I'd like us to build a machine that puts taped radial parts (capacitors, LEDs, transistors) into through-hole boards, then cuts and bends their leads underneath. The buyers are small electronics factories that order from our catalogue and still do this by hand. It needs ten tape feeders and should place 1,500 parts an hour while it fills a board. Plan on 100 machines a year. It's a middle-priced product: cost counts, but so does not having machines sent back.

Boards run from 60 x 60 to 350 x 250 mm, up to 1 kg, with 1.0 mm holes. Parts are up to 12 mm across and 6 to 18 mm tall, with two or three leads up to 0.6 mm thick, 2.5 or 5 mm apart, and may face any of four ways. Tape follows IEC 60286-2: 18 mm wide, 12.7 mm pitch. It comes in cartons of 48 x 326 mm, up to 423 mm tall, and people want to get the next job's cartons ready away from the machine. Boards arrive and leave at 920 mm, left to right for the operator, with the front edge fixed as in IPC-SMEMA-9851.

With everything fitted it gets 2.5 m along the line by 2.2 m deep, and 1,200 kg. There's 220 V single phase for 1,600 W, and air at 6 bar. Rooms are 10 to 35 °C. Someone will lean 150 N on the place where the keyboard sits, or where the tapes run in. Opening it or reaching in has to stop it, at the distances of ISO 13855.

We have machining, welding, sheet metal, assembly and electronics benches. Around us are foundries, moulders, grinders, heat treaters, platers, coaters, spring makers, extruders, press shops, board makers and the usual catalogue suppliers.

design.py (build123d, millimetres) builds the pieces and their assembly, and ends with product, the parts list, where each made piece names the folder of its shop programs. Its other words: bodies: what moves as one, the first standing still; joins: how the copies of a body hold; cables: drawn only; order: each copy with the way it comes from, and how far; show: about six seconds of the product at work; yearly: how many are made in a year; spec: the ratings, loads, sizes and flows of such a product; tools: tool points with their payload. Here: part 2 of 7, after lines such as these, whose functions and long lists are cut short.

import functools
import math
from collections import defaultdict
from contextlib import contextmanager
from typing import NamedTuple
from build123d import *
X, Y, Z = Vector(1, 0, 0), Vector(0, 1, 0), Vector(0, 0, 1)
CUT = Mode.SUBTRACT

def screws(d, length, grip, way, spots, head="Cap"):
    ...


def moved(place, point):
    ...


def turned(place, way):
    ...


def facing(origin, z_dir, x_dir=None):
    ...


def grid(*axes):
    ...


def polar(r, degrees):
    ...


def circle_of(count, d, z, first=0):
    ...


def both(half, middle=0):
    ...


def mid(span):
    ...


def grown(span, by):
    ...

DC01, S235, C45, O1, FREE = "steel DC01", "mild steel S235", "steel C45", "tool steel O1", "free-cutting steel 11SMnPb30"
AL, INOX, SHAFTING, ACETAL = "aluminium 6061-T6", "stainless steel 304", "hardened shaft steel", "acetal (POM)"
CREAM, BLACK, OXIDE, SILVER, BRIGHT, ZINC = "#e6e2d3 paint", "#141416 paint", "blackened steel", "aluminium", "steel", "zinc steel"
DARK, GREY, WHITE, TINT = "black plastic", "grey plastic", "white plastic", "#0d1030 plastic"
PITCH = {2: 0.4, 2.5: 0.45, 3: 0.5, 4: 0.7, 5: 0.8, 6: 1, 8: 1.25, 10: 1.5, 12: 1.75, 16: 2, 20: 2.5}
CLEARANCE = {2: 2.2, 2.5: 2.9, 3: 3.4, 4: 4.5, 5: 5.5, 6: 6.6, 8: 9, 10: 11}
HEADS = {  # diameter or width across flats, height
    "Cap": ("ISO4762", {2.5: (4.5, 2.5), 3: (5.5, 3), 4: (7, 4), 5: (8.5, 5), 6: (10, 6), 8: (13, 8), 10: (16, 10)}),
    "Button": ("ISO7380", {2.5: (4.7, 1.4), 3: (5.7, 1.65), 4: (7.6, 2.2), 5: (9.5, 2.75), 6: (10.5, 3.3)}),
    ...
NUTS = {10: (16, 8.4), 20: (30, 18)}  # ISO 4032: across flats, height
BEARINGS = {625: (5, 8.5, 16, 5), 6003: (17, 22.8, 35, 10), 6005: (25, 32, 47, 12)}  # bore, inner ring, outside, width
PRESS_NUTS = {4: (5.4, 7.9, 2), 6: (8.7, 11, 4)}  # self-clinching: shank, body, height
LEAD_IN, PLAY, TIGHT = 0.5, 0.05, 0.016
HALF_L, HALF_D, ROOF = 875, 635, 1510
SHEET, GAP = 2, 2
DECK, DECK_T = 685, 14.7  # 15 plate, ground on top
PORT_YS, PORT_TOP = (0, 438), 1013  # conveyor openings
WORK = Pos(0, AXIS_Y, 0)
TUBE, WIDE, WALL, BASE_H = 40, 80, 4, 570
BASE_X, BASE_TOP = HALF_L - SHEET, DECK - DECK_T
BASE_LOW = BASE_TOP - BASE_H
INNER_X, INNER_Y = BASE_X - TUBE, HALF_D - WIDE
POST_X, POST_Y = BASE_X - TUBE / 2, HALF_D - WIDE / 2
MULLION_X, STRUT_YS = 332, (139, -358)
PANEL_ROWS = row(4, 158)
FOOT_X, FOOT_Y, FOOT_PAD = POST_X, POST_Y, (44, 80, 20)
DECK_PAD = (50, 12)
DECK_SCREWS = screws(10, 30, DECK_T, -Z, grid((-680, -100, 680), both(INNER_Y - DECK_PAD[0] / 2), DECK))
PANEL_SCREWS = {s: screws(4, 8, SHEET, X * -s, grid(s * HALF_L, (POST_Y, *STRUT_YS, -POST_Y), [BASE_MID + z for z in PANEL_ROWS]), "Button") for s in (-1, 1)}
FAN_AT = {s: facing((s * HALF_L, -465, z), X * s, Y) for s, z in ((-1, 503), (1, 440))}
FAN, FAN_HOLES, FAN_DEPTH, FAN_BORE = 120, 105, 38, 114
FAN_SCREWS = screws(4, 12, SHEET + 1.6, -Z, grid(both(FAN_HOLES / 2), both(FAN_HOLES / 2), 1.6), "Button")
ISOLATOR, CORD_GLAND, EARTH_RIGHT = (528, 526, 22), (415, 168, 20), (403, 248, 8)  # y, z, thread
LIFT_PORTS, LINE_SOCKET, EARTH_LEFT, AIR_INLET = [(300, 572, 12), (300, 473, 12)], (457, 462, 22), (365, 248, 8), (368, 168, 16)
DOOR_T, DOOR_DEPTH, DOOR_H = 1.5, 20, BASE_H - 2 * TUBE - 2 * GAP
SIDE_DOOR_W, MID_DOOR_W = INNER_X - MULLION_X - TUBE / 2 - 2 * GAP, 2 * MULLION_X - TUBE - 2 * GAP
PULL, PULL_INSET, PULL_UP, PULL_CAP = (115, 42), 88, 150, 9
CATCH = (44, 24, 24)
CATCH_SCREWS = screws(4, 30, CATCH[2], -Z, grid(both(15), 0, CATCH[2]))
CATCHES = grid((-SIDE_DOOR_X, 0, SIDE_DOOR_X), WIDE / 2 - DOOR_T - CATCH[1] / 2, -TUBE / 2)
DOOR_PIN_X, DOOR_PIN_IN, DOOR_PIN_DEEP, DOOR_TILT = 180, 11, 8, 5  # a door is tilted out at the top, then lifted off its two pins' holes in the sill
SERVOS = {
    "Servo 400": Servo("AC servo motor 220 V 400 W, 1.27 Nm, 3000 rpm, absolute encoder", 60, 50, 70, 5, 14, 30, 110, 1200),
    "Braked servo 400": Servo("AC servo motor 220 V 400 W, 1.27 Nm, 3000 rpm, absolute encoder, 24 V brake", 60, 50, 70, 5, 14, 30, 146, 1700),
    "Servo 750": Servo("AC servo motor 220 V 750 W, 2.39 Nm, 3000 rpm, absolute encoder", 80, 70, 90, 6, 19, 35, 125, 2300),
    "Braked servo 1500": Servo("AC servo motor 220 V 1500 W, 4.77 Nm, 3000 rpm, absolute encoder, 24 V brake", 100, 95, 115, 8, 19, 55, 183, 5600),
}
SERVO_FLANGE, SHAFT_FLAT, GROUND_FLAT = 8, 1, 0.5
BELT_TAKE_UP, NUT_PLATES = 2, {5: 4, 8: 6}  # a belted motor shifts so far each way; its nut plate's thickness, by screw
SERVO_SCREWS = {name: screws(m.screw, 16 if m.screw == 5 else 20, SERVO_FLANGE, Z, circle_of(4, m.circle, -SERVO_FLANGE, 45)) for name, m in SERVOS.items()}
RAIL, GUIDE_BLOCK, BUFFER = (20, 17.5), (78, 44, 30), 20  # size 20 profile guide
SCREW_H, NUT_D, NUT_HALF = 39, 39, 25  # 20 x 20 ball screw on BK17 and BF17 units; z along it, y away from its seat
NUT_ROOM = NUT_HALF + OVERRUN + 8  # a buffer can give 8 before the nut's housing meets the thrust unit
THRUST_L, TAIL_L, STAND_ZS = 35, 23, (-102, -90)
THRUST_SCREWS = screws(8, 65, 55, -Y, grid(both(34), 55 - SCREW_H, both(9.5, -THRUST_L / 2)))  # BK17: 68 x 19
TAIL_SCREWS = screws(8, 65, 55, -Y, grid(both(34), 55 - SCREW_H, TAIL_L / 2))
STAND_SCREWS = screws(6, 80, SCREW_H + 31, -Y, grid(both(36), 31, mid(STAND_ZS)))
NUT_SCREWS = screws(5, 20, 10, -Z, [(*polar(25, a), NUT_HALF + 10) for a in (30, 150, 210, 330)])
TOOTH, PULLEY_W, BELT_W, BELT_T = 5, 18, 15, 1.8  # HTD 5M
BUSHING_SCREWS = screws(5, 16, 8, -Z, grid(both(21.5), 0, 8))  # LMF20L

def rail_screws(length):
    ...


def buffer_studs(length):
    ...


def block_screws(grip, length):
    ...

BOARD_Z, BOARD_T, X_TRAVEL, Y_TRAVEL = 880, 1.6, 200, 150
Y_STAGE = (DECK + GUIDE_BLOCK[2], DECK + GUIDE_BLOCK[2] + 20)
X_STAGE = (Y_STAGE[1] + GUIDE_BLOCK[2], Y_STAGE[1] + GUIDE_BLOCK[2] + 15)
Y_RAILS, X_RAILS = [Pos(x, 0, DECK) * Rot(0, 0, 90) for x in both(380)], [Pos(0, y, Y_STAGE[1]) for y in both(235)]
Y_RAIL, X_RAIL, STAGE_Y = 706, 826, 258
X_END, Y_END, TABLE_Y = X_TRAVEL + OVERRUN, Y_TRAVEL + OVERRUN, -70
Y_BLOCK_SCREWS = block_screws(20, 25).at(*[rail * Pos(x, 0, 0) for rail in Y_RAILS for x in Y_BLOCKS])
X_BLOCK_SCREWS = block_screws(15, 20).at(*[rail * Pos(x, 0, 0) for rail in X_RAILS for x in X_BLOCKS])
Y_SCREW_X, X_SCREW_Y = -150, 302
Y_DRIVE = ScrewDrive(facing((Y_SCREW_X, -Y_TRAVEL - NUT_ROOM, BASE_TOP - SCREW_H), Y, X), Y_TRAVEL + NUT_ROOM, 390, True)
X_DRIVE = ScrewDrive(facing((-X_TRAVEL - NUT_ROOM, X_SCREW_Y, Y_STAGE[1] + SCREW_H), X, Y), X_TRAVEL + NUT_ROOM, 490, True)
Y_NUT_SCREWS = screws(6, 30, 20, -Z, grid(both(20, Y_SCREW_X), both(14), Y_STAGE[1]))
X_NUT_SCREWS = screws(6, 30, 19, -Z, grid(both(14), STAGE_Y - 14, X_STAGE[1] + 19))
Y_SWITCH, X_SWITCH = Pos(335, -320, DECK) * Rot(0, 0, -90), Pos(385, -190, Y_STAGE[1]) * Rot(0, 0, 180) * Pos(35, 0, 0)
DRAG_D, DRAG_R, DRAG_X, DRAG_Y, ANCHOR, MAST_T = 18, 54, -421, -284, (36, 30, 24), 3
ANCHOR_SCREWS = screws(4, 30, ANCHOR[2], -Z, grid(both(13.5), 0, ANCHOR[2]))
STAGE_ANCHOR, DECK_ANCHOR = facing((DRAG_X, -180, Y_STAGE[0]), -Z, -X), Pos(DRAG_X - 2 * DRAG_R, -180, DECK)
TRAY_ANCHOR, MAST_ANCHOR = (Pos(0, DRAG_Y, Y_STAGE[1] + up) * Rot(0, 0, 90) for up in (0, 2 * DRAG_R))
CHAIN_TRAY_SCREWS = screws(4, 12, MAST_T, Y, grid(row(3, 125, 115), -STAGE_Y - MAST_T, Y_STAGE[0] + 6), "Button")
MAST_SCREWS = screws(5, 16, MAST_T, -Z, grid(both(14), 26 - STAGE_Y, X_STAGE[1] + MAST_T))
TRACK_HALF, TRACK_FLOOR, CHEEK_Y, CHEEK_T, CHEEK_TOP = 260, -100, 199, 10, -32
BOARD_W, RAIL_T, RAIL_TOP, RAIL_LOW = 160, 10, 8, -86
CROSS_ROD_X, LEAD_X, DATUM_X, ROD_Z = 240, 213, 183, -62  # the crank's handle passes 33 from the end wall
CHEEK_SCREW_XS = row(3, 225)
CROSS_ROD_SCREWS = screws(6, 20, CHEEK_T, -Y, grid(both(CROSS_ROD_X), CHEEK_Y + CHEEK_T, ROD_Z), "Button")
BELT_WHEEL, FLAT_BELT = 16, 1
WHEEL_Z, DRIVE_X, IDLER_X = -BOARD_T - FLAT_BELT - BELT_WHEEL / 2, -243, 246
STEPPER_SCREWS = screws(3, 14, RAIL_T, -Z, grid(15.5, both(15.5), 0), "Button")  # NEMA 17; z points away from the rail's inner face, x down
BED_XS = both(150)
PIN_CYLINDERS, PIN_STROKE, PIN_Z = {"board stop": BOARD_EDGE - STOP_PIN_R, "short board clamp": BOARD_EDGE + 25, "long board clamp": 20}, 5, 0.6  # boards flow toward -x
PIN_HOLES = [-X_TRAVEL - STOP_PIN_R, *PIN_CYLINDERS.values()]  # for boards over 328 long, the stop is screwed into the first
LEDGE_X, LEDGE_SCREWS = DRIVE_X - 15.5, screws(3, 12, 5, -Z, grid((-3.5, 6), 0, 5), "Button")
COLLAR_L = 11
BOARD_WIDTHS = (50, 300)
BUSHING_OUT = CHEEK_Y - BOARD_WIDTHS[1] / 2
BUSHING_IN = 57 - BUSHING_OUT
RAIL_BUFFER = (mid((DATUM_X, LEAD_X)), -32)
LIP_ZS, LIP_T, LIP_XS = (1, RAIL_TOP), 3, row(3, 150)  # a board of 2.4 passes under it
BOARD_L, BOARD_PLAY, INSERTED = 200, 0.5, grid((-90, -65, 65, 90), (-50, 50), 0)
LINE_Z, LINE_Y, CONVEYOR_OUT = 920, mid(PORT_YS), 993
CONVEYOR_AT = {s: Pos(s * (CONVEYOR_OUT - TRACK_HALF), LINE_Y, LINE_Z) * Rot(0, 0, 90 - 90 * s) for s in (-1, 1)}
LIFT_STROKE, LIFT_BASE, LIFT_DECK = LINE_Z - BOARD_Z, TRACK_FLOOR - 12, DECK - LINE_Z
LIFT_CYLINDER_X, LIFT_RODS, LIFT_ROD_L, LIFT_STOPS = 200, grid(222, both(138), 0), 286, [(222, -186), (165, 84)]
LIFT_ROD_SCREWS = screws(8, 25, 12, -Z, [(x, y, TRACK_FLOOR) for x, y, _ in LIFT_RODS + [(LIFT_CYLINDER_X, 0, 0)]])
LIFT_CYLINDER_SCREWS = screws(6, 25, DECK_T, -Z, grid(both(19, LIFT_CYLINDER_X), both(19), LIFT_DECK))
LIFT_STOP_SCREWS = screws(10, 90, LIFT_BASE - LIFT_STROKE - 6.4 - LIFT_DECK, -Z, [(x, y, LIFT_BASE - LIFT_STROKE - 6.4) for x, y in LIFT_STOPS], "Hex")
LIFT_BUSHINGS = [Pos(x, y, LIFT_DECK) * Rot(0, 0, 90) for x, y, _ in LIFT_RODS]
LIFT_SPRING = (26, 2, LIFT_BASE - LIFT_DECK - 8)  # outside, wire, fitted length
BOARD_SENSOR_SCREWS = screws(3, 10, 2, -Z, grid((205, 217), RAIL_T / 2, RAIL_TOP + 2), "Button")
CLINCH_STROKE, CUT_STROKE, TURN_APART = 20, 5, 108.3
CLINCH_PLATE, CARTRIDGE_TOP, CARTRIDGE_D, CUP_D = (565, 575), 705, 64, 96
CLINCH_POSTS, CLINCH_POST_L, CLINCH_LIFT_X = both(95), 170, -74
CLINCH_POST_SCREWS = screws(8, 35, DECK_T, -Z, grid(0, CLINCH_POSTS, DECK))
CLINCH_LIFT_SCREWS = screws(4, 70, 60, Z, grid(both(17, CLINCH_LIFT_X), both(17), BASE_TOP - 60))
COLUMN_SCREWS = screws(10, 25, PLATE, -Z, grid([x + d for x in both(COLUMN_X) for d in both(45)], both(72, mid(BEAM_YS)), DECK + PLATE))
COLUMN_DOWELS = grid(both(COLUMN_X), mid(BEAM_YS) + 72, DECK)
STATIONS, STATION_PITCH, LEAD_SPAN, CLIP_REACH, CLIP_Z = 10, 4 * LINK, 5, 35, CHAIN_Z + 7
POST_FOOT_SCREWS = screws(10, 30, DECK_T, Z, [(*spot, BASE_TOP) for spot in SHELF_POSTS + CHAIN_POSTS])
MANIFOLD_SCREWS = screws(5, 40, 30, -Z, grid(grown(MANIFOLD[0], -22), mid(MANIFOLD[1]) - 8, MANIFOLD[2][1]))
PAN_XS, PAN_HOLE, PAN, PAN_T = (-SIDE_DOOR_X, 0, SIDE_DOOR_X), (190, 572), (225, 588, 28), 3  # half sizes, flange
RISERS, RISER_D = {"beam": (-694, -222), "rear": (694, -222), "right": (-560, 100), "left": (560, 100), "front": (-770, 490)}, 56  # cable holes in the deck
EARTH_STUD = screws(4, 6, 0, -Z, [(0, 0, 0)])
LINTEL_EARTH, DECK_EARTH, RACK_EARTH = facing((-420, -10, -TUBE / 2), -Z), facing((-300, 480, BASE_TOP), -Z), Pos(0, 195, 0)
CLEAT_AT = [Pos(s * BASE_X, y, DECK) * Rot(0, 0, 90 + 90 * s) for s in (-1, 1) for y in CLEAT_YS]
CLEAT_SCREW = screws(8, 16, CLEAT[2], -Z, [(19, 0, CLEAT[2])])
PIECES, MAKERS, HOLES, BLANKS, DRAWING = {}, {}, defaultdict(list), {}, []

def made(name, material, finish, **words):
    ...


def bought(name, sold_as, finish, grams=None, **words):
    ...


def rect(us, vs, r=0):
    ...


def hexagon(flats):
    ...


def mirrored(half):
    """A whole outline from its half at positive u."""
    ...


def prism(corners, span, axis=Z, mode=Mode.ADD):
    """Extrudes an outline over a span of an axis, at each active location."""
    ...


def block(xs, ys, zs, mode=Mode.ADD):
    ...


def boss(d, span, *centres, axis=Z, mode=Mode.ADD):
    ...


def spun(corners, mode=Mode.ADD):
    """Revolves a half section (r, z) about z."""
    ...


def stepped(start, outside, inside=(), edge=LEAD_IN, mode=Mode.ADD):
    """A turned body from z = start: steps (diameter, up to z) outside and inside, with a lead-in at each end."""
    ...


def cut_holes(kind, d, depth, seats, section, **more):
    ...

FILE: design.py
def drill_point(d, depth):
    return [(d / 2, depth), (0, depth + 0.3 * d)]


def drill(d, depth, way, spots, blind=False):
    end = drill_point(d, depth) if blind else [(d / 2, depth), (0, depth)]
    cut_holes("drill", d, depth, [(Vector(s), way) for s in spots], [(d / 2, 0), *end], blind=blind)


def ream(d, depth, way, spots, blind=False):
    """H7 holes with a lead-in."""
    end = drill_point(d - 0.2, depth) if blind else [(0, depth)]
    cut_holes("ream", d, depth, [(Vector(s), way) for s in spots], [(d / 2 + 0.3, 0), (d / 2, 0.3), (d / 2, depth), *end], blind=blind)


def seat(d, depth, way, spot):
    """A bored H7 seat for a bearing or a pilot, with a lead-in."""
    cut_holes("seat", d, depth, [(Vector(spot), way)], [(d / 2 + LEAD_IN, 0), (d / 2, LEAD_IN), (d / 2, depth), (0, depth)], blind=False)


def clear(*patterns, sunk=0):
    """Clearance holes for screws; sunk is the depth of their counterbores."""
    for s in patterns:
        d = CLEARANCE[s.d]
        mouth = HEADS[s.head][1][s.d][0] if s.head == "Countersunk" else 0
        top = [(mouth / 2, 0), (d / 2, (mouth - d) / 2)] if mouth else [(d / 2, 0)]
        cut_holes("drill", d, s.grip, s.seats, [*top, (d / 2, s.grip), (0, s.grip)], blind=False, mouth=mouth)
        if sunk:
            d = math.ceil(HEADS[s.head][1][s.d][0] + 1)
            cut_holes("flat", d, sunk, [(at - way * sunk, way) for at, way in s.seats], [(d / 2, 0), (d / 2, sunk), (0, sunk)], blind=True)


def thread(d, start, end, male=True, pitch=None):
    PIECES[DRAWING[-1]].setdefault("threads", []).append({"male": male, "d": d, "pitch": pitch or PITCH[d], "from": list(start), "to": list(end)})


def tap(*patterns, through=0):
    """Tapped holes for screws: through a wall of that thickness, or blind and two pitches past the tip."""
    for s in patterns:
        pitch, mouths = PITCH[s.d], [(at + way * s.grip, way) for at, way in s.seats]
        depth, core = through or s.length - s.grip + 2 * pitch, s.d - pitch
        end = [(0, depth)] if through else [(core / 2, depth), *drill_point(core, depth + 2 * pitch)]
        cut_holes("tap", s.d, depth, mouths, [(s.d / 2, 0), (s.d / 2, depth), *end], blind=not through)
        for at, way in mouths:
            thread(s.d, at, at + way * depth, male=False)


def nut_holes(*patterns, through):
    """Holes for press nuts, in a sheet that is too thin to be tapped."""
    for s in patterns:
        drill(PRESS_NUTS[s.d][0], through, s.seats[0][1], [at + way * s.grip for at, way in s.seats])


def ground_flats(*flats):
    """Seats for set screws on a turned piece."""
    BLANKS.setdefault(DRAWING[-1], BuildPart._get_context().part)
    for flat in flats:
        block(*flat, CUT)


def beside(path, by):
    """The path (u, v, radius) that runs at a distance to the left of the given one."""
    points = [Vector(p[0], p[1]) for p in path]
    ways = [(b - a).normalized() for a, b in zip(points, points[1:])]
    out = []
    for p, corner, a, b in zip(points, path, ways[:1] + ways, ways + ways[-1:]):
        q = p + (Z.cross(a) + Z.cross(b)) * (by / (1 + a.dot(b)))
        out.append((q.X, q.Y, corner[2] - by * math.copysign(1, a.cross(b).Z) if len(corner) > 2 and corner[2] else 0))
    return out


def folded(path, t, span, axis):
    """Bent sheet: one face follows the path, and the metal lies to its left."""
    prism(list(path) + beside(path, t)[::-1], span, axis)


def channel(us, base, tips, t, span, axis):
    """A U of sheet with its outer face at base, bent at an inner radius of one thickness."""
    path = [(us[0], tips), (us[0], base, 2 * t), (us[1], base, 2 * t), (us[1], tips)]
    folded(path if tips > base else path[::-1], t, span, axis)


def pan(xs, ys, base, tips, t):
    """Sheet with all four edges folded and its corners relieved."""
    channel(xs, base, tips, t, grown(ys, -3 * t), Y)
    channel(ys, base, tips, t, grown(xs, -3 * t), X)


# ---- Standard parts
@functools.cache
def screw(head, d, length):
    standard, sizes = HEADS[head]

    @bought(f"{head} screw M{d}x{length}", f"{standard} M{d}x{length}", OXIDE if head in ("Cap", "Set") else ZINC)
    def make_screw():
        wide, high = sizes.get(d, (d, 0))
        shank = [(0, -length), (0.39 * d, -length), (d / 2, 0.11 * d - length)]
        with BuildPart() as p:
            if head == "Cap":
                spun(shank + [(d / 2, 0), (wide / 2, 0), (wide / 2, 0.9 * high), (0.45 * wide, high), (0, high)])
            elif head == "Pan":
                spun(shank + [(d / 2, 0), (wide / 2, 0), (wide / 2, 0.45 * high), (0.3 * wide, high), (0, high)])
            elif head == "Button":
                spun(shank + [(d / 2, 0), (wide / 2, 0), (wide / 2, 0.2 * high), (0.38 * wide, 0.7 * high), (0.23 * wide, high), (0, high)])
            elif head == "Washer":
                spun(shank + [(d / 2, 0), (wide / 2, 0), (wide / 2, high / 3), (0.3 * wide, high / 3), (0.22 * wide, 0.8 * high), (0.14 * wide, high), (0, high)])
                thread(d, (0, 0, 0), (0, 0, -length))
            elif head == "Countersunk":
                spun(shank + [(d / 2, -high), (wide / 2, 0), (0, 0)])
            else:
                spun(shank + [(d / 2, 0), (0, 0)])
            top = high if head in ("Cap", "Button", "Pan", "Washer") else 0
            if head == "Hex":
                prism(hexagon(wide), (0, high))
            else:
                prism(hexagon(d * (0.8 if head == "Cap" else 0.5)), (top - 0.4 * d, top), mode=CUT)
        return p.part
    return make_screw


@functools.cache
def nut(d):
    @bought(f"Nut M{d}", f"ISO4032 M{d}", OXIDE if d == 20 else ZINC)
    def make_nut():
        with BuildPart() as p:
            prism(hexagon(NUTS[d][0]), (0, NUTS[d][1]))
            boss(d, (0, NUTS[d][1]), mode=CUT)
        return p.part
    return make_nut


@functools.cache
def press_nut(d):
    @bought(f"Press nut M{d}", f"CLINCH M{d}", ZINC)
    def make_press_nut():
        shank, body, high = PRESS_NUTS[d]
        with BuildPart() as p:
            stepped(-0.9, [(shank, 0), (body, high)], [(d, high)], edge=0)
        return p.part
    return make_press_nut


@functools.cache
def panel_nut(d):
    @bought(f"Panel nut M{d}", f"panel lock nut M{d}x1", ZINC, d / 2)
    def make_panel_nut():
        with BuildPart() as p:
            prism(hexagon(d + 5), (0, 4))
            boss(d, (0, 4), mode=CUT)
            thread(d, (0, 0, 0), (0, 0, 4), male=False, pitch=1)
        return p.part
    return make_panel_nut


@functools.cache
def dowel(d, length):
    @bought(f"Dowel {d}x{length}", f"ISO2338 {d}x{length}", BRIGHT)
    def make_dowel():
        with BuildPart() as p:
            stepped(0, [(d, length)], edge=d / 10)
        return p.part
    return make_dowel


@functools.cache
def bearing(number, flange=0):
    """The outer and the inner ring of a sealed ball bearing."""
    bore, inner, outside, width = BEARINGS[number]
    name, sold_as = (f"Bearing F{number}", f"flanged ball bearing F{number}") if flange else (f"Bearing {number}", f"BEARING {number}")
    steel = {"material": "bearing steel 100Cr6"} if flange else {}

    @bought(f"{name} outer ring", sold_as, BRIGHT, **steel)
    def make_outer_ring():
        with BuildPart() as p:
            rim = [(outside, width - 1), (flange, width)] if flange else [(outside, width)]
            stepped(0, rim, [(inner + 2, 0.3), (inner + 0.04, width - 0.3), (inner + 2, width)], edge=0)
        return p.part

    @bought(f"{name} inner ring", sold_as, BRIGHT, **steel)
    def make_inner_ring():
        with BuildPart() as p:
            stepped(0, [(inner, width)], [(bore, width)], edge=0)
        return p.part
    return make_outer_ring, make_inner_ring


@bought("Shim ring", "shim ring DIN 988 5 x 8 x 1", BRIGHT, 0.3)
def make_shim_ring():
    with BuildPart() as p:
        stepped(0, [(8, 1)], [(5.1, 1)], edge=0)
    return p.part


@functools.cache
def shoulder_screw(d, length, m, tail):
    """The shoulder stands on z = 0; the thread points down."""
    @bought(f"Shoulder screw {d}x{length}", f"shoulder screw {d} x {length}, thread M{m} x {tail}", BRIGHT, material="alloy steel 42CrMo4")
    def make_shoulder_screw():
        with BuildPart() as p:
            stepped(-tail, [(m, 0), (d - PLAY, length), (d + 5, length + 5)])
            prism(hexagon(d / 2), (length + 2, length + 5), mode=CUT)
            thread(m, (0, 0, 0), (0, 0, -tail))
        return p.part
    return make_shoulder_screw


# ---- Base
def tube(us, vs, span, axis, wall=WALL):
    prism(rect(us, vs), span, axis)
    prism(rect(grown(us, -wall), grown(vs, -wall)), span, axis, CUT)


@made("Corner post", S235, CREAM)
def make_corner_post():
    with BuildPart() as p:
        tube(both(TUBE / 2), both(WIDE / 2), both(BASE_H / 2), Z)
        tap(screws(4, 8, 0, -X, grid(TUBE / 2, 0, PANEL_ROWS)), through=WALL)
    return p.part


@made("Sill", S235, CREAM)
def make_sill():
    with BuildPart() as p:
        tube(both(WIDE / 2), both(TUBE / 2), both(INNER_X), X)
        drill(22, WALL, Z, [(0, 0, -TUBE / 2)])
        drill(7, WALL, -Z, grid([x + dx for x, _, _ in CATCHES for dx in both(DOOR_PIN_X)], WIDE / 2 - DOOR_PIN_IN, TUBE / 2))
        tap(screws(4, 8, 0, -Z, grid([x + dx for x in PAN_XS for dx in both(PAN_HOLE[0])], PAN_HOLE[1] - POST_Y, TUBE / 2)), through=WALL)
    return p.part


@made("Lintel", S235, CREAM)
def make_lintel():
    with BuildPart() as p:
        tube(both(WIDE / 2), both(TUBE / 2), both(INNER_X), X)
        tap(CATCH_SCREWS.at(*[facing(spot, -Z, X) for spot in CATCHES]), EARTH_STUD.at(LINTEL_EARTH), through=WALL)
    return p.part


@made("End rail", S235, CREAM)
def make_end_rail():
    with BuildPart() as p:
        tube(both(TUBE / 2), both(WIDE / 2), both(INNER_Y), Y)
        for side in (-1, 1):
            tap(screws(4, 8, 0, X * -side, grid(side * TUBE / 2, STRUT_YS, PANEL_ROWS[-1] - (BASE_H - WIDE) / 2)), through=WALL)
    return p.part


@made("End sill", S235, CREAM)
def make_end_sill():
    with BuildPart() as p:
        tube(both(WIDE / 2), both(TUBE / 2), both(INNER_Y), Y)
        drill(22, WALL, Z, grid(both(TUBE / 2), 0, -TUBE / 2))
    return p.part


@made("Cross rail", S235, CREAM)
def make_cross_rail():
    with BuildPart() as p:
        tube(both(TUBE / 2), both(WIDE / 2), both(INNER_Y), Y)
        drill(6, WALL, Z, grid(0, 0, -WIDE / 2))  # vent
    return p.part


@made("Strut", S235, CREAM)
def make_strut():
    with BuildPart() as p:
        tube(both(TUBE / 2), both(TUBE / 2), (TUBE - BASE_H / 2, BASE_H / 2 - WIDE), Z)
        tap(screws(4, 8, 0, -X, grid(TUBE / 2, 0, PANEL_ROWS[:3])), through=WALL)
    return p.part


@made("Mullion", S235, CREAM)
def make_mullion():
    with BuildPart() as p:
        tube(both(TUBE / 2), both(TUBE / 2), both(BASE_H / 2 - TUBE), Z)
        drill(6, WALL, Y, grid(0, -TUBE / 2, 0))  # vent
    return p.part


@made("Foot pad", S235, BLACK)
def make_foot_pad():
    with BuildPart() as p:
        prism(rect(both(FOOT_PAD[0] / 2), both(FOOT_PAD[1] / 2), 4), (-FOOT_PAD[2], 0))
        tap(screws(20, 20, 0, -Z, [(0, 0, 0)]), through=FOOT_PAD[2])
    return p.part


@made("Deck pad", S235, CREAM)
def make_deck_pad():
    with BuildPart() as p:
        block(both(DECK_PAD[0] / 2), both(DECK_PAD[0] / 2), (-DECK_PAD[1], 0))
        tap(screws(10, 20, 0, -Z, [(0, 0, 0)]), through=DECK_PAD[1])
    return p.part


@bought("Levelling foot", "levelling foot M20 x 80, base 100, 15 kN", BLACK, 750, material="cast iron")
def make_levelling_foot():
    with BuildPart() as p:
        spun([(0, 0), (50, 0, 3), (50, 16, 5), (22, 40, 10), (15, 52), (10, 52), (10, 122), (0, 122)])
        prism(hexagon(24), (52, 60))
        thread(20, (0, 0, 60), (0, 0, 122))
    return p.part


def end_panel(side, fittings):
    span = (side * BASE_X, side * HALF_L)
    with BuildPart() as p:
        prism(rect(both(HALF_D), (BASE_LOW, BASE_TOP - 1), 2), span, X)
        for y, z, d in fittings:
            boss(d + 0.4, span, (y, z), axis=X, mode=CUT)
        with Locations(FAN_AT[side]):
            boss(FAN_BORE, (-SHEET, 0), mode=CUT)
        clear(PANEL_SCREWS[side], FAN_SCREWS.at(FAN_AT[side]))
    return p.part


@made("Right end panel", DC01, CREAM)
def make_right_end_panel():
    return end_panel(-1, [ISOLATOR, CORD_GLAND, EARTH_RIGHT, *LIFT_PORTS])


@made("Left end panel", DC01, CREAM)
def make_left_end_panel():
    return end_panel(1, [LINE_SOCKET, EARTH_LEFT, AIR_INLET, *LIFT_PORTS])


def pull_hole(size):
    block(both(size[0] / 2 - 4), both(size[1] / 2 - 4), (-SHEET, 0), CUT)


def door(width):
    """A lift-out door; its outer face lies at z = 0 and y points up."""
    with BuildPart() as p:
        pan(both(width / 2), both(DOOR_H / 2), 0, -DOOR_DEPTH, DOOR_T)
        block(both(CATCH[0] / 2 + 3), (DOOR_H / 2 - 3 * DOOR_T, DOOR_H / 2), (-DOOR_DEPTH, 0), CUT)
        with Locations(grid(both(width / 2 - PULL_INSET), PULL_UP, 0)):
            pull_hole(PULL)
        drill(5.1, DOOR_T, Y, grid(both(DOOR_PIN_X), -DOOR_H / 2, -DOOR_PIN_IN))
    return p.part


@made("Side door", DC01, CREAM)
def make_side_door():
    return door(SIDE_DOOR_W)


@made("Middle door", DC01, CREAM)
def make_middle_door():
    return door(MID_DOOR_W)


@made("Door pin", S235, CREAM)
def make_door_pin():
    with BuildPart() as p:
        stepped(-GAP - DOOR_PIN_DEEP, [(6, -GAP), (12, 0), (5, DOOR_T)], edge=0.4)
    return p.part


@functools.cache
def flush_pull(size, sheet):
    """An aluminium dish between two black end caps, whose barbs snap in behind the sheet."""
    (long, high), sold_as = size, f"snap-in flush pull {size[0]} x {size[1]}"
    inner = long / 2 - PULL_CAP

    @bought(f"Pull {long} dish", sold_as, "#e8eaf0 paint", 25, material="aluminium 6063-T6")
    def make_dish():
        with BuildPart() as p:
            block(both(inner), both(high / 2 - 2), (0, 2))
            block(both(inner), both(high / 2 - 4.2), (-13, 0))
            prism(rect(both(high / 2 - 5.5), (-11.7, 10), 3), both(inner), X, CUT)
            block(both(inner), (high / 8, high / 2 - 5), (0.5, 2))
        return p.part

    @bought(f"Pull {long} cap", sold_as, DARK, 3, material="PA6")
    def make_cap():
        edge = long / 2 - 4.1
        with BuildPart() as p:
            prism([(inner, -high / 2), (long / 2, -high / 2, 2), (long / 2, high / 2, 2), (inner, high / 2)], (0, 3))
            prism([(inner, 0), (inner + 1.5, 0), (inner + 1.5, -13), (inner, -13)], both(high / 2 - 4.2), Y)
            prism([(edge - 1.2, 0), (edge, 0), (edge, -sheet), (edge + 0.5, -sheet), (edge - 0.2, -9), (edge - 1.2, -9)], both(high / 2 - 4.2), Y)
        return p.part
    return make_dish, make_cap


@bought("Door magnet", "guard-locking magnet with two-channel safety switch, 24 V 3 W, 500 N locked, 30 N latching", DARK, 130)
def make_door_magnet():
    """Locks its door for as long as the isolator is on."""
    with BuildPart() as p:
        block(both(CATCH[0] / 2), both(CATCH[1] / 2), (0, CATCH[2]))
        clear(CATCH_SCREWS)
    return p.part


@bought("Door stud", "weld-on earth stud M4 with nut and ring lug", BRIGHT, 4, material=S235)
def make_door_stud():
    with BuildPart() as p:
        stepped(0, [(11, 2), (4, 10)], edge=0)
        prism(hexagon(7), (2, 6))
    return p.part


@bought("Fan", "fan 120 x 38, 24 V 6 W", DARK, 300)
def make_fan():
    with BuildPart() as p:
        depth = (-SHEET - FAN_DEPTH, -SHEET)
        prism(rect(both(FAN / 2), both(FAN / 2), 6), depth)
        boss(FAN_BORE, depth, mode=CUT)
        boss(44, grown(depth, -4))
        with PolarLocations(0, 7):
            prism([(-12, -32), (-10, -32), (12, -10), (10, -10)], (15, FAN_BORE / 2 + 1), X)
        tap(FAN_SCREWS)
    return p.part


@bought("Fan guard", "wire finger guard 120", "chrome", 45)
def make_fan_guard():
    with BuildPart() as p:
        for d in range(32, FAN_BORE + 3, 14):
            stepped(0, [(d, 1.6)], [(d - 3, 1.6)], edge=0)
        with PolarLocations(0, 4, 45):
            block((0, FAN_HOLES / math.sqrt(2)), both(1.5), (0, 1.6))
        boss(9, (0, 1.6), *grid(both(FAN_HOLES / 2), both(FAN_HOLES / 2), 0))
        clear(FAN_SCREWS)
    return p.part


def bushing(d, length):
    """The threaded neck of a part that is held in a panel by a nut. The panel's face lies at z = 0."""
    boss(d, (-10, 0))
    boss(d - 2, (-length, -10))
    thread(d, (0, 0, 0), (0, 0, -10), pitch=1)


@bought("Isolator", "four-pole rotary isolator switch 230 V 25 A, 22 mm fixing", "#f08a14 plastic", 130)
def make_isolator():
    with BuildPart() as p:
        bushing(22, 50)
        prism(rect(both(32), both(32), 6), (0, 12))
        boss(58, (12, 20))
    return p.part


@bought("Isolator knob", "four-pole rotary isolator switch 230 V 25 A, 22 mm fixing", "#d01810 plastic", 20)
def make_isolator_knob():
    with BuildPart() as p:
        boss(50, (20, 26))
        prism(rect(both(7), both(27), 5), (26, 44))
    return p.part


@bought("Cord gland", "cable gland M20 with strain relief", WHITE, 15)
def make_cord_gland():
    with BuildPart() as p:
        bushing(20, 12)
        prism(hexagon(25), (0, 16))
        spun([(0, 16), (12, 16), (12, 27, 6), (0, 27)])
        boss(10.2, (-12, 27), mode=CUT)
    return p.part


@functools.cache
def grommet(d, length):
    @bought(f"Grommet {d}", f"rubber cable grommet for a {d} hole", "black rubber", material="rubber EPDM")
    def make_grommet():
        with BuildPart() as p:
            stepped(-length, [(d + 0.1, 0), (d + 6, 2)], [(d - 6, 2)])
        return p.part
    return make_grommet


@bought("Earth post", "earth binding post M8", BRIGHT, 25)
def make_earth_post():
    with BuildPart() as p:
        bushing(8, 18)
        stepped(0, [(20, 3), (13, 12), (8, 32)])
    return p.part


@bought("Earth stud", "earth terminal M4 with toothed washer and ring lug", "brass", 4)
def make_earth_stud():
    with BuildPart() as p:
        stepped(-6, [(4, 0), (11, 2)])
        prism(hexagon(7), (2, 8))
        thread(4, (0, 0, 0), (0, 0, -6))
    return p.part


@bought("Bulkhead union", "push-in bulkhead union for 6 mm tube", "chrome", 22)
def make_bulkhead_union():
    with BuildPart() as p:
        bushing(12, 18)
        prism(hexagon(19), (0, 5))
        boss(12, (5, 14))
        boss(6.1, (-18, 14), mode=CUT)
    return p.part


@bought("Air inlet", "bulkhead air inlet for 10 mm tube", "brass", 55)
def make_air_inlet():
    with BuildPart() as p:
        bushing(16, 20)
        prism(hexagon(26), (0, 8))
        stepped(8, [(17, 18), (13, 32)], edge=0)
        boss(10.1, (-20, 32), mode=CUT)
    return p.part


@bought("Line socket", "SMEMA line socket 24 V, 22 mm fixing", "#3a3a3c plastic", 35)
def make_line_socket():
    with BuildPart() as p:
        bushing(22, 24)
        prism(rect(both(16), both(18), 3), (0, 4))
        stepped(4, [(24, 18)], [(19, 18)], edge=0)
    return p.part


# ---- Drive parts
def shaft_flat(d, span):
    block((d / 2 - SHAFT_FLAT, d), both(d), span, CUT)


@functools.cache
def servo(name):
    """Stator and rotor. The flange face lies at z = 0 and the sockets point to +y."""
    m = SERVOS[name]

    @bought(f"{name} stator", m.sold_as, BLACK, round(0.86 * m.grams))
    def make_stator():
        half = m.flange / 2
        with BuildPart() as p:
            prism(rect(both(half), both(half), 4), (26 - m.length, 0))
            boss(2 * m.screw + 5, (-m.length, -SERVO_FLANGE), *circle_of(4, m.circle + 3, 0, 45), mode=CUT)
            boss(m.flange - 8, (-m.length, 26 - m.length))  # encoder cap
            boss(m.pilot - 0.03, (0, 3))
            block(both(10), (0, half + 13), (32 - m.length, 56 - m.length))  # power socket
            block(both(8), (0, half + 9), (4 - m.length, 22 - m.length))  # encoder socket
            boss(m.shaft + PLAY, (-70, 3), mode=CUT)
            boss(half + 1, (-60.05, -19.95), mode=CUT)
            clear(SERVO_SCREWS[name])
        return p.part

    @bought(f"{name} rotor", m.sold_as, BRIGHT, round(0.14 * m.grams))
    def make_rotor():
        with BuildPart() as p:
            stepped(-69, [(m.shaft, -60), (m.flange / 2, -20), (m.shaft, m.reach)])
            shaft_flat(m.shaft, (8, m.reach))
            if name == "Braked servo 1500":
                block((-m.shaft / 2 - 2.5, 0), both(3), (m.reach - 28, m.reach - 3))  # key DIN 6885 6 x 6
        return p.part
    return make_stator, make_rotor


def servo_seat(name, at, thickness):
    seat(SERVOS[name].pilot, thickness, turned(at, Z), at.position)
    tap(SERVO_SCREWS[name].at(at), through=thickness)


def belted_seat(name, at, thickness):
    """Pilot and screws have room all round, so that the motor can be drawn back to tension its belt."""
    m = SERVOS[name]
    seat(m.pilot + 2 * BELT_TAKE_UP, thickness, turned(at, Z), at.position)
    drill(m.screw + 2 * BELT_TAKE_UP, thickness, turned(at, Z), [moved(at, spot) for spot in circle_of(4, m.circle, 0, 45)])


def nut_plate(m):
    span = (0, NUT_PLATES[m.screw])
    with BuildPart() as p:
        prism(rect(both(m.flange / 2 + 2), both(m.flange / 2 + 2), 5), span)
        boss(0.8 * m.flange, span, mode=CUT)
        tap(screws(m.screw, span[1], 0, Z, circle_of(4, m.circle, 0, 45)), through=span[1])
    return p.part


@made("Small nut plate", S235, OXIDE)
def make_small_nut_plate():
    return nut_plate(SERVOS["Servo 400"])


@made("Large nut plate", S235, OXIDE)
def make_large_nut_plate():
    return nut_plate(SERVOS["Braked servo 1500"])


def rail_section(play=0):
    half, high = RAIL[0] / 2 + play, RAIL[1] + play
    return mirrored([(half, 0), (half, 6), (half - 3, 8), (half - 3, 10), (half, 13), (half, high)])


@functools.cache
def guide(length):
    sold_as = f"linear guide HGH20CA with wipers, rail {length}"

    @bought(f"Guide rail {length}", sold_as, BRIGHT, round(2.21 * length))
    def make_rail():
        with BuildPart() as p:
            prism(rail_section(), both(length / 2), X)
            clear(rail_screws(length), sunk=RAIL[1] - 9)
        return p.part

    @bought(f"Guide block {length}", sold_as, BRIGHT, 300)
    def make_block():
        long, wide, high = GUIDE_BLOCK
        with BuildPart() as p:
            block(both(25), both(wide / 2), (4.6, high))
            block(both(long / 2), both(wide / 2 - 0.5), (4.6, high - 1))
            prism(rail_section(0.03), both(long / 2), X, CUT)
            tap(block_screws(0, 5))
        return p.part
    return make_rail, make_block


@bought("Buffer", "rubber buffer 20 x 20, M6 stud", "black rubber", 14)
def make_buffer():
    with BuildPart() as p:
        stepped(-10, [(6, 0), (BUFFER, BUFFER)])
        thread(6, (0, 0, 0), (0, 0, -10))
    return p.part


SENSOR_SCREWS = screws(3, 25, 17, -Z, grid(both(5), 0, 17))


@bought("Home switch", "inductive proximity switch 24 V, 17 x 17, 8 mm range", "#d8b410 plastic", 25)
def make_home_switch():
    with BuildPart() as p:
        prism(rect(both(8.5), (-8, 20), 1), (0, 17))
        clear(SENSOR_SCREWS)
    return p.part


@bought("Part sensor", "reflex light sensor 24 V, 17 x 17, 50 mm range with background suppression", DARK, 25)
def make_part_sensor():
    """One homes the chain on the gap between two clips; the other sees whether each clip that leaves the feeders has its part."""
    with BuildPart() as p:
        prism(rect(both(8.5), (-8, 20), 1), (0, 17))
        boss(6, (19, 20), (0, 7), axis=Y, mode=CUT)
        clear(SENSOR_SCREWS)
    return p.part


@functools.cache
def ball_screw(end, tail):
    sold_as = f"ball screw 20 x 20, thread {end}"

    @bought(f"Ball screw {end}", sold_as, BRIGHT, material=C45)
    def make_spindle():
        with BuildPart() as p:
            stepped(-68, [(14, -50), (17, 0), (20, end)] + [(17, end + 18)] * tail)
        return p.part

    @bought(f"Ball nut {end}", sold_as, BRIGHT, 420)
    def make_ball_nut():
        with BuildPart() as p:
            stepped(NUT_HALF - 45, [(NUT_D - 0.03, NUT_HALF), (62, NUT_HALF + 10)], [(20 + PLAY, NUT_HALF + 10)])
            block(both(40), both(20.5), both(50), Mode.INTERSECT)
            clear(NUT_SCREWS)
        return p.part
    return make_spindle, make_ball_nut


def nut_seat(screw_drive):
    at = screw_drive.at * Pos(0, 0, screw_drive.nut)
    seat(NUT_D, 2 * NUT_HALF, turned(at, -Z), moved(at, (0, 0, NUT_HALF)))
    tap(NUT_SCREWS.at(at))


def support(span, fixing):
    with BuildPart() as p:
        prism(mirrored([(43, -SCREW_H), (43, 16), (25, 16), (25, 25)]), span)
        boss(24 + PLAY, span, mode=CUT)
        boss(30 + PLAY, both(4.03, mid(span)), mode=CUT)
        clear(fixing)
    return p.part


@bought("Thrust unit", "screw support BK17, paired angular-contact bearings and lock nut", OXIDE, 1050)
def make_thrust_unit():
    return support((-THRUST_L, 0), THRUST_SCREWS)


@bought("Thrust unit rings", "screw support BK17, paired angular-contact bearings and lock nut", BRIGHT, 130)
def make_thrust_unit_rings():
    with BuildPart() as p:
        stepped(-48, [(30, -36), (24, -THRUST_L / 2 - 4), (30, -THRUST_L / 2 + 4), (24, 0)], [(17, 0)], edge=0)
    return p.part


@bought("Tail unit", "screw support BF17, floating bearing", OXIDE, 700)
def make_tail_unit():
    return support((0, TAIL_L), TAIL_SCREWS)


@bought("Tail unit ring", "screw support BF17, floating bearing", BRIGHT, 40)
def make_tail_unit_ring():
    with BuildPart() as p:
        stepped(0, [(24, TAIL_L / 2 - 4), (30, TAIL_L / 2 + 4), (24, 18)], [(17, 18)], edge=0)
    return p.part


@bought("Coupling", "clamp-hub disc coupling 14 x 14, 6 Nm", SILVER, 70)
def make_coupling():
    with BuildPart() as p:
        stepped(-88, [(34, -74), (28, -67), (34, -53)], [(14, -53)])
    return p.part


@made("Motor stand", AL, SILVER)
def make_motor_stand():
    with BuildPart() as p:
        prism(rect(both(43), (-SCREW_H, 31), 1), STAND_ZS)
        servo_seat("Servo 400", Pos(0, 0, STAND_ZS[0]), STAND_ZS[1] - STAND_ZS[0])
        clear(STAND_SCREWS)
    return p.part


def pulley_d(teeth):
    return teeth * TOOTH / math.pi - 1.14


def pulley_set_screw(teeth, bore):
    return screws(5, 8, 0, -X, [(bore / 2 - SHAFT_FLAT + 8, 0, PULLEY_W / 2)], "Set")


PULLEY_SCREWS = screws(4, 25, PULLEY_W, -Z, circle_of(4, 34, PULLEY_W))


@functools.cache
def pulley(teeth, bore):
    """Bore 22 clears the head's shaft, and is screwed to the face of a nut. Only a motor's pulley has flanges: the belt slides onto the other."""
    @bought(f"Pulley {teeth}T {bore}", f"timing pulley HTD 5M, {teeth} teeth, bore {bore}", SILVER, material=AL)
    def make_pulley():
        d = pulley_d(teeth)
        with BuildPart() as p:
            stepped(0, [(d + 5, 1), (d, PULLEY_W - 1), (d + 5, PULLEY_W)] if bore < 20 else [(d, PULLEY_W)], [(bore + 0.02, PULLEY_W)], edge=0)
            boss(3.1, (1, PULLEY_W - 1) if bore < 20 else (0, PULLEY_W), *circle_of(teeth, d - 1.1, 0, 180 / teeth), mode=CUT)
            if bore == 19:
                block((-bore / 2 - 2.8, 0), both(3.015), (0, PULLEY_W), CUT)  # keyway DIN 6885
            if bore == 22:
                clear(PULLEY_SCREWS)
            else:
                tap(screws(5, 8, 0, -X, [(d / 2, 0, PULLEY_W / 2)]), through=(d - bore) / 2 + SHAFT_FLAT)
        return p.part
    return make_pulley


def belt_loop(r0, r1, apart, t, span):
    """A belt of thickness t round two wheels, at the origin and along +x."""
    lean = math.degrees(math.acos((r0 - r1) / apart))
    for more, mode in ((t, Mode.ADD), (0, CUT)):
        near = [Vector(*polar(r0 + more, a)) for a in (lean, 180, -lean)]
        far = [Vector(*polar(r1 + more, a)) + X * apart for a in (-lean, 0, lean)]
        rim = Wire([Edge.make_three_point_arc(*near), Edge.make_line(near[2], far[0]), Edge.make_three_point_arc(*far), Edge.make_line(far[2], near[0])])
        add(Solid.extrude(Pos(0, 0, span[0]) * Face(rim), Z * (span[1] - span[0])), mode=mode)


@functools.cache
def timing_belt(length, large, small, apart):
    @bought(f"Timing belt {length}", f"timing belt HTD 5M-{length}-{BELT_W}", "black rubber", material="rubber CR")
    def make_belt():
        with BuildPart() as p:
            belt_loop(pulley_d(large) / 2, pulley_d(small) / 2, apart, BELT_T, both(BELT_W / 2, PULLEY_W / 2))
        return p.part
    return make_belt


@bought("Ball bushing", "flanged linear ball bushing LMF20L", BRIGHT, 260)
def make_ball_bushing():
    with BuildPart() as p:
        stepped(-72, [(32, 0), (54, 8)], [(20 + PLAY, 8)])
        clear(BUSHING_SCREWS)
    return p.part


@functools.cache
def cylinder(bore, stroke, side, holes, length, rod, nose, end, sensed=False, cushioned=False):
    """Body and rod of an air cylinder. Its front lies at z = 0 and the rod stands out by nose; end is the rod's thread, negative if inside."""
    sold_as = f"double-acting air cylinder, bore {bore}, stroke {stroke}" + ", with reed switches" * sensed + " and adjustable air cushions for 1 J" * cushioned
    back = 8 - length

    @bought(f"Cylinder {bore}x{stroke}", sold_as, SILVER, round(0.0017 * side * side * length))
    def make_body():
        corners = grid(both(holes / 2), both(holes / 2), 0)
        with BuildPart() as p:
            if length > 100:  # tie-rod pattern
                for span in ((-length, 32 - length), (-32, 0)):
                    prism(rect(both(side / 2), both(side / 2), 5), span)
                boss(bore + 5, (-length, 0))
                boss(6, (-length, -20), *corners)
            else:
                prism(rect(both(side / 2), both(side / 2), 4), (-length, 0))
            boss(bore, (back, back + 8 + stroke), mode=CUT)
            boss(rod + PLAY, (back, 0), mode=CUT)
            if length > 100:
                tap(screws(6, 11, 0, -Z, corners))
            else:
                boss(4.5, (-length, 0), *corners, mode=CUT)
        return p.part

    @bought(f"Cylinder {bore}x{stroke} rod", sold_as, "chrome", round(0.006 * rod * rod * (length + nose)))
    def make_rod():
        with BuildPart() as p:
            stepped(back, [(bore - PLAY, back + 8), (rod, nose)] + [(end, nose + 10)] * (end > 0))
            if end > 0:
                thread(end, (0, 0, nose), (0, 0, nose + 10))
            else:
                tap(screws(-end, -1.6 * end, 0, -Z, [(0, 0, nose)]))
        return p.part
    return make_body, make_rod


def coil(outer, wire, length):
    with BuildPart() as p:
        stepped(0, [(outer, length)], [(outer - 2 * wire, length)], edge=0)
    return p.part

# ---- Deck and table
@made("Deck", S235, BLACK)
def make_deck():
    half_x, half_y, ear, thick = BASE_X - 5, HALF_D - 7, grown(PORT_YS, -5), (BASE_TOP, DECK)
    with BuildPart() as p:
        prism(mirrored([(half_x, -half_y, 5), (half_x, ear[0]), (CONVEYOR_OUT, ear[0], 5), (CONVEYOR_OUT, ear[1], 5), (half_x, ear[1]), (half_x, half_y, 5)]), thick)
        boss(RISER_D, thick, *RISERS.values(), mode=CUT)
        with Locations(WORK):
            boss(CUP_D + 4, thick, mode=CUT)
            prism(rect(both(38, TURN_APART), (-38, 70), 8), thick, mode=CUT)
            prism(rect(both(34, Y_SCREW_X), both(Y_TRAVEL + NUT_ROOM), 4), thick, mode=CUT)
        for at in CONVEYOR_AT.values():
            boss(32.3, thick, *[tuple(moved(at, rod)) for rod in LIFT_RODS], mode=CUT)
            boss(22, thick, tuple(moved(at, X * LIFT_CYLINDER_X)), mode=CUT)
        clear(DECK_SCREWS, LIFT_CYLINDER_SCREWS.at(*CONVEYOR_AT.values()), CLINCH_POST_SCREWS.at(WORK), POST_FOOT_SCREWS)
        ream(8, DECK_T, -Z, COLUMN_DOWELS)
        on_axis = [rail_screws(Y_RAIL).at(*Y_RAILS), buffer_studs(Y_RAIL).at(*Y_RAILS), SENSOR_SCREWS.at(Y_SWITCH), CLINCH_LIFT_SCREWS, *Y_DRIVE.seats,
                   ANCHOR_SCREWS.at(DECK_ANCHOR)]
        on_ears = [BUSHING_SCREWS.at(*LIFT_BUSHINGS), LIFT_STOP_SCREWS]
        tap(*[s.at(WORK) for s in on_axis], *[s.at(*CONVEYOR_AT.values()) for s in on_ears], COLUMN_SCREWS, CLEAT_SCREW.at(*CLEAT_AT), MANIFOLD_SCREWS,
            EARTH_STUD.at(DECK_EARTH), through=DECK_T)
    return p.part


@made("Y stage", AL, SILVER)
def make_y_stage():
    with BuildPart() as p:
        prism(rect(both(440), (-STAGE_Y, X_SCREW_Y + 44), 10), Y_STAGE)
        for xs, half in ((both(55), Y_END + 53), ((95, 320), 170), ((-320, -205), 170)):
            prism(rect(xs, both(half), 20), Y_STAGE, mode=CUT)
        clear(Y_BLOCK_SCREWS, Y_NUT_SCREWS)
        tap(rail_screws(X_RAIL).at(*X_RAILS), buffer_studs(X_RAIL).at(*X_RAILS), *X_DRIVE.seats, through=Y_STAGE[1] - Y_STAGE[0])
        tap(SENSOR_SCREWS.at(X_SWITCH), ANCHOR_SCREWS.at(STAGE_ANCHOR), CHAIN_TRAY_SCREWS)
    return p.part


def cheek_screws(floor):
    return screws(5, 25, floor, Z, grid(CHEEK_SCREW_XS, both(CHEEK_Y + CHEEK_T / 2), TRACK_FLOOR - floor))


@made("X stage", AL, SILVER)
def make_x_stage():
    with BuildPart() as p:
        prism(rect(both(TRACK_HALF), both(STAGE_Y), 10), X_STAGE)
        prism(rect(both(X_END + 25), both(Y_END + 25), 15), X_STAGE, mode=CUT)
        clear(X_BLOCK_SCREWS, cheek_screws(X_STAGE[1] - X_STAGE[0]).at(Pos(0, 0, BOARD_Z)))
        tap(X_NUT_SCREWS, MAST_SCREWS, through=X_STAGE[1] - X_STAGE[0])
    return p.part


@made("Y nut housing", AL, SILVER)
def make_y_nut_housing():
    with BuildPart() as p:
        prism(rect(both(31, Y_SCREW_X), (Y_DRIVE.at.position.Z - 26, Y_STAGE[0]), 2), both(NUT_HALF), Y)
        nut_seat(Y_DRIVE)
        tap(Y_NUT_SCREWS)
    return p.part


@made("X nut housing", AL, SILVER)
def make_x_nut_housing():
    (near, far), (low, top) = both(31, X_SCREW_Y), both(25, X_DRIVE.at.position.Z)
    with BuildPart() as p:
        prism([(near, low, 2), (far, low, 2), (far, top, 2), (STAGE_Y - 28, top, 2), (STAGE_Y - 28, X_STAGE[1]), (near, X_STAGE[1], 8.5)], both(NUT_HALF), X)
        nut_seat(X_DRIVE)
        clear(X_NUT_SCREWS)
    return p.part


@bought("Chain anchor", "drag chain end bracket with strain relief", DARK, 20, material="PA6-GF30")
def make_chain_anchor():
    wide, long, high = ANCHOR
    with BuildPart() as p:
        prism(rect(both(wide / 2), both(long / 2), 3), (0, high))
        boss(DRAG_D + 1, both(long / 2), (0, high / 2), axis=Y, mode=CUT)
        clear(ANCHOR_SCREWS)
    return p.part


@made("Chain tray", DC01, ZINC)
def make_chain_tray():
    with BuildPart() as p:
        folded([(-STAGE_Y, Y_STAGE[0] - 2), (-STAGE_Y, Y_STAGE[1], 2 * MAST_T), (DRAG_Y - 22, Y_STAGE[1])], MAST_T, (-25, 255), X)
        clear(CHAIN_TRAY_SCREWS)
        tap(ANCHOR_SCREWS.at(TRAY_ANCHOR), through=MAST_T)
    return p.part


@made("Chain mast", DC01, ZINC)
def make_chain_mast():
    foot, top, y = X_STAGE[1] + MAST_T, MAST_ANCHOR.position.Z, 6 - STAGE_Y
    with BuildPart() as p:
        folded([(y + 32, foot), (y, foot, MAST_T), (y, top, 2 * MAST_T), (DRAG_Y - 22, top)], MAST_T, both(24), X)
        clear(MAST_SCREWS)
        tap(ANCHOR_SCREWS.at(MAST_ANCHOR), through=MAST_T)
    return p.part


# ---- Tracks
@made("Track cheek", AL, SILVER)
def make_track_cheek():
    with BuildPart() as p:
        block(both(TRACK_HALF), (CHEEK_Y, CHEEK_Y + CHEEK_T), (TRACK_FLOOR, CHEEK_TOP))
        clear(CROSS_ROD_SCREWS)
        ream(12, CHEEK_T, Y, grid((DATUM_X, LEAD_X), CHEEK_Y, ROD_Z))
        tap(screws(5, 13, 0, Z, grid(CHEEK_SCREW_XS, CHEEK_Y + CHEEK_T / 2, TRACK_FLOOR)))
    return p.part


def tapped_rod(d, length, m, depth, ends=(0, 1)):
    with BuildPart() as p:
        stepped(0, [(d, length)])
        for end in ends:
            tap(screws(m, depth, 0, Z * (1 - 2 * end), [(0, 0, end * length)]))
    return p.part


@made("Cross rod", SHAFTING, BRIGHT)
def make_cross_rod():
    return tapped_rod(12, 2 * CHEEK_Y, 6, 10)


def rail_face(side, x, z=WHEEL_Z):
    """A place on the inner face of the front (1) or rear (-1) rail, in the rail's coordinates."""
    return facing((x, 0 if side > 0 else RAIL_T, z), Y * -side, -Z)


def belt_holes():
    boss(22.3, (0, RAIL_T), (DRIVE_X, WHEEL_Z), axis=Y, mode=CUT)
    clear(STEPPER_SCREWS.at(rail_face(1, DRIVE_X)))
    tap(screws(5, 8, 0, Y, [(IDLER_X, 0, WHEEL_Z)]), screws(3, 8, 0, Y, grid(BED_XS, 0, WHEEL_Z)), LEDGE_SCREWS.at(rail_face(1, LEDGE_X)), through=RAIL_T)


def rail_outline(legs, arch):
    return [(DRIVE_X - 21, RAIL_LOW, 3), (-legs, RAIL_LOW, 3), (-legs, arch, 1.5), (legs, arch, 1.5), (legs, RAIL_LOW, 3),
            (TRACK_HALF, RAIL_LOW, 3), (TRACK_HALF, RAIL_TOP, 3), (DRIVE_X - 21, RAIL_TOP, 3)]


def lip_screws(side):
    return screws(3, 10, LIP_T, -Z, grid(0, LIP_XS, LIP_T), "Button").at(rail_face(side, 0, mid(LIP_ZS)))


@made("Table rail", AL, SILVER)
def make_table_rail():
    with BuildPart() as p:
        prism(rail_outline(X_END + 22, -20), (0, RAIL_T), Y)  # arched over the clinch
        belt_holes()
        ream(21 - TIGHT, RAIL_T, Y, grid(both(CROSS_ROD_X), 0, ROD_Z))
        tap(screws(8, 8, 0, Y, [(x, 0, PIN_Z) for x in PIN_HOLES]), lip_screws(1), through=RAIL_T)
    return p.part


@made("Board lip", ACETAL, WHITE)
def make_board_lip():
    """Keeps the board's edge down on its belt."""
    (low, top), span = LIP_ZS, (-LIP_T, 0)
    with BuildPart() as p:
        prism(mirrored([(215, low), (230, low + 3), (230, top)]), span, Y)
        boss(5, span, *[(x, PIN_Z) for x in PIN_HOLES], axis=Y, mode=CUT)
        clear(lip_screws(1))
    return p.part


@made("Conveyor rail", AL, SILVER)
def make_conveyor_rail():
    with BuildPart() as p:
        prism(rail_outline(DATUM_X - 20, -42), (0, RAIL_T), Y)
        belt_holes()
        ream(21 - TIGHT, RAIL_T, Y, grid((-CROSS_ROD_X, DATUM_X, LEAD_X, CROSS_ROD_X), 0, ROD_Z))
        tap(screws(6, 10, 0, Y, [(RAIL_BUFFER[0], 0, RAIL_BUFFER[1])]), through=RAIL_T)
        tap(BOARD_SENSOR_SCREWS)
    return p.part


@bought("Stepper stator", "stepper motor NEMA 17, 24 V 1.3 A, 0.28 Nm", BLACK, 170)
def make_stepper_stator():
    with BuildPart() as p:
        prism(rect(both(21), both(21), 5), (-RAIL_T - 34, -RAIL_T))
        boss(22, (-RAIL_T, 2 - RAIL_T))
        block((0, 26), both(8), (-RAIL_T - 33, -RAIL_T - 24))  # socket
        boss(5 + PLAY, (-40, 0), mode=CUT)
        boss(21, (-36.05, -17.95), mode=CUT)
        tap(STEPPER_SCREWS)
    return p.part


@bought("Stepper rotor", "stepper motor NEMA 17, 24 V 1.3 A, 0.28 Nm", BRIGHT, 50)
def make_stepper_rotor():
    with BuildPart() as p:
        stepped(-39, [(5, -36), (20, -18), (5, 14)])
        block((2, 3), both(3), (0, 14), CUT)
    return p.part


BELT_PULLEY_SCREW = screws(3, 5, 0, -X, [(7, 0, 10.5)], "Set")


@made("Belt pulley", AL, SILVER)
def make_belt_pulley():
    with BuildPart() as p:
        stepped(1, [(BELT_WHEEL, 6), (BELT_WHEEL + 1.6, 7), (14, 14)], edge=0.3)
        ream(5.02, 13, Z, [(0, 0, 1)])
        tap(BELT_PULLEY_SCREW, through=5)
    return p.part


@bought("Flat belt", "elastic antistatic flat belt 3.5 x 1, 1010 long, stretched 2%", "#2c7a48 plastic", material="rubber NBR")
def make_flat_belt():
    with BuildPart() as p:
        belt_loop(BELT_WHEEL / 2, BELT_WHEEL / 2, IDLER_X - DRIVE_X, FLAT_BELT, (1.3, 4.8))
    return p.part


BED_SCREWS = screws(3, 12, 5, -Z, grid(0, BED_XS, 5), "Button")


@made("Belt bed", ACETAL, WHITE)
def make_belt_bed():
    with BuildPart() as p:
        prism(rect((-BELT_WHEEL / 2, 6), both(225), 2), (0, 5))
        clear(BED_SCREWS)
    return p.part


@made("Board ledge", ACETAL, WHITE)
def make_board_ledge():  # carries a board of 50 from one track to the next
    with BuildPart() as p:
        top = 0.2 - BELT_WHEEL / 2 - FLAT_BELT
        prism([(top + 1, -5.5), (10.5, -5.5), (10.5, 5.5), (top + 1, 5.5), (top, 3.5), (top, -3.5)], (0, 5))
        clear(LEDGE_SCREWS)
    return p.part


@bought("Stop collar", "clamp collar 12 x 24 x 11 with its screw", OXIDE, 28)
def make_stop_collar():
    with BuildPart() as p:
        stepped(0, [(24, COLLAR_L)], [(12, COLLAR_L)])
        block((0, 12), both(0.8), (0, COLLAR_L), CUT)
    return p.part


@bought("Pin cylinder", "pin air cylinder, bore 10, stroke 5, spring return", "chrome", 26)
def make_pin_cylinder():
    with BuildPart() as p:
        boss(8, (-RAIL_T, -1))
        prism(hexagon(14), (-RAIL_T - 30, -RAIL_T))
        boss(10, (-34, PIN_STROKE - 30), mode=CUT)
        boss(4 + PLAY, (-30, 0), mode=CUT)
        thread(8, (0, 0, -RAIL_T), (0, 0, -1))
    return p.part


@bought("Pin cylinder rod", "pin air cylinder, bore 10, stroke 5, spring return", BRIGHT, 5)
def make_pin_cylinder_rod():
    with BuildPart() as p:
        stepped(-34, [(10 - PLAY, -30), (4, 0)], edge=0.2)
    return p.part


@bought("Board", "customer's circuit board 200 x 160", "#1f8a48 plastic", 200, prop=True)
def make_board():
    with BuildPart() as p:
        block(both(BOARD_L / 2), (BOARD_PLAY - BOARD_W / 2, BOARD_W / 2), (-BOARD_T, 0))
        boss(1, (-BOARD_T, 0), *[(x + dx, y) for x, y, _ in grid((-30, 0, 30), (-30, 0, 30), 0) for dx in both(LEAD_SPAN / 2)], mode=CUT)
        boss(10, (0, 12), *INSERTED)  # parts already inserted
    return p.part


@made("Conveyor base", AL, SILVER)
def make_conveyor_base():
    with BuildPart() as p:
        block(both(TRACK_HALF), both(CHEEK_Y + CHEEK_T), (LIFT_BASE, TRACK_FLOOR))
        prism(rect((-225, 110), both(165), 25), (LIFT_BASE, TRACK_FLOOR), mode=CUT)
        clear(cheek_screws(TRACK_FLOOR - LIFT_BASE), LIFT_ROD_SCREWS)
    return p.part


@made("Lift rod", SHAFTING, BRIGHT)
def make_lift_rod():
    return tapped_rod(20, LIFT_ROD_L, 8, 13, [1])


@made("Lift spring", "spring steel", BRIGHT)
def make_lift_spring():
    return coil(*LIFT_SPRING)


@bought("Rail bushing", "linear ball bushing LM12LUU", BRIGHT, 80)
def make_rail_bushing():
    with BuildPart() as p:
        stepped(-BUSHING_OUT, [(21, BUSHING_IN)], [(12 + PLAY, BUSHING_IN)])
    return p.part


@bought("Locking bushing", "linear ball bushing 12 x 21 x 57 with slit collar and clamp lever", BRIGHT, 150)
def make_locking_bushing():
    end = BOARD_WIDTHS[0] - BUSHING_IN - COLLAR_L
    with BuildPart() as p:
        stepped(-BUSHING_OUT, [(21, BUSHING_IN), (26, end)], [(12 + PLAY, BUSHING_IN + 3), (12, end)])
        block((0, 13), both(0.8), (BUSHING_IN + 3, end), CUT)
        prism(rect((-32, -11), both(4, end - 9), 3), both(3), Y)
    return p.part


@bought("Edge sensor", "reflex light sensor 24 V, M8", "chrome", 15)
def make_edge_sensor():
    """Sees the board arrive at its stop."""
    with BuildPart() as p:
        boss(8, (-RAIL_T - 22, -1))
        prism(hexagon(13), (-RAIL_T - 4, -RAIL_T))
        thread(8, (0, 0, -RAIL_T), (0, 0, -1))
    return p.part


WIDTH_SCREW = "lead screw Tr10 x 2 with its nut"


@bought("Width screw", WIDTH_SCREW, BRIGHT, material=C45)
def make_width_screw():
    with BuildPart() as p:
        stepped(-CHEEK_Y - CHEEK_T, [(8 - PLAY, 0.1 - CHEEK_Y), (10, CHEEK_Y - 0.1), (8 - PLAY, CHEEK_Y + 32)])
        shaft_flat(8, (CHEEK_Y + 14, CHEEK_Y + 32))
    return p.part


@bought("Width nut", WIDTH_SCREW, "brass", material="phosphor bronze")
def make_width_nut():
    with BuildPart() as p:
        stepped(-20, [(26, -RAIL_T), (21.03, 0)], [(10 + PLAY, 0)])
    return p.part


@bought("Plain bush", "sintered bronze bush 8 x 12 x 10", "brass", material="sintered bronze")
def make_plain_bush():
    with BuildPart() as p:
        stepped(0, [(12.03, 10)], [(8.04, 10)], edge=0.3)
    return p.part


CRANK_SCREW = screws(4, 4, 0, -X, [(7, 0, 10)], "Set")


@bought("Width crank", "crank handle 32, bore 8", "chrome", 70)
def make_width_crank():
    with BuildPart() as p:
        stepped(0, [(18, 20)], [(8, 20)])
        prism(rect((-40, -5), both(7), 5), (14, 20))
        boss(12, (20, 58), (-32, 0))
        tap(CRANK_SCREW.at(Pos(2, 0, 0)), through=6)
    return p.part


@bought("Board sensor", "reflex light sensor 24 V on its bracket", WHITE, 35)
def make_board_sensor():
    with BuildPart() as p:
        block((199, 250), (0, RAIL_T), (RAIL_TOP, RAIL_TOP + 2))
        block((226, 250), (-7, RAIL_T + 7), (RAIL_TOP + 2, RAIL_TOP + 42))
        clear(BOARD_SENSOR_SCREWS)
    return p.part


# ---- Clinch
@made("Clinch post", SHAFTING, BRIGHT)
def make_clinch_post():
    return tapped_rod(20, CLINCH_POST_L, 8, 21, [1])
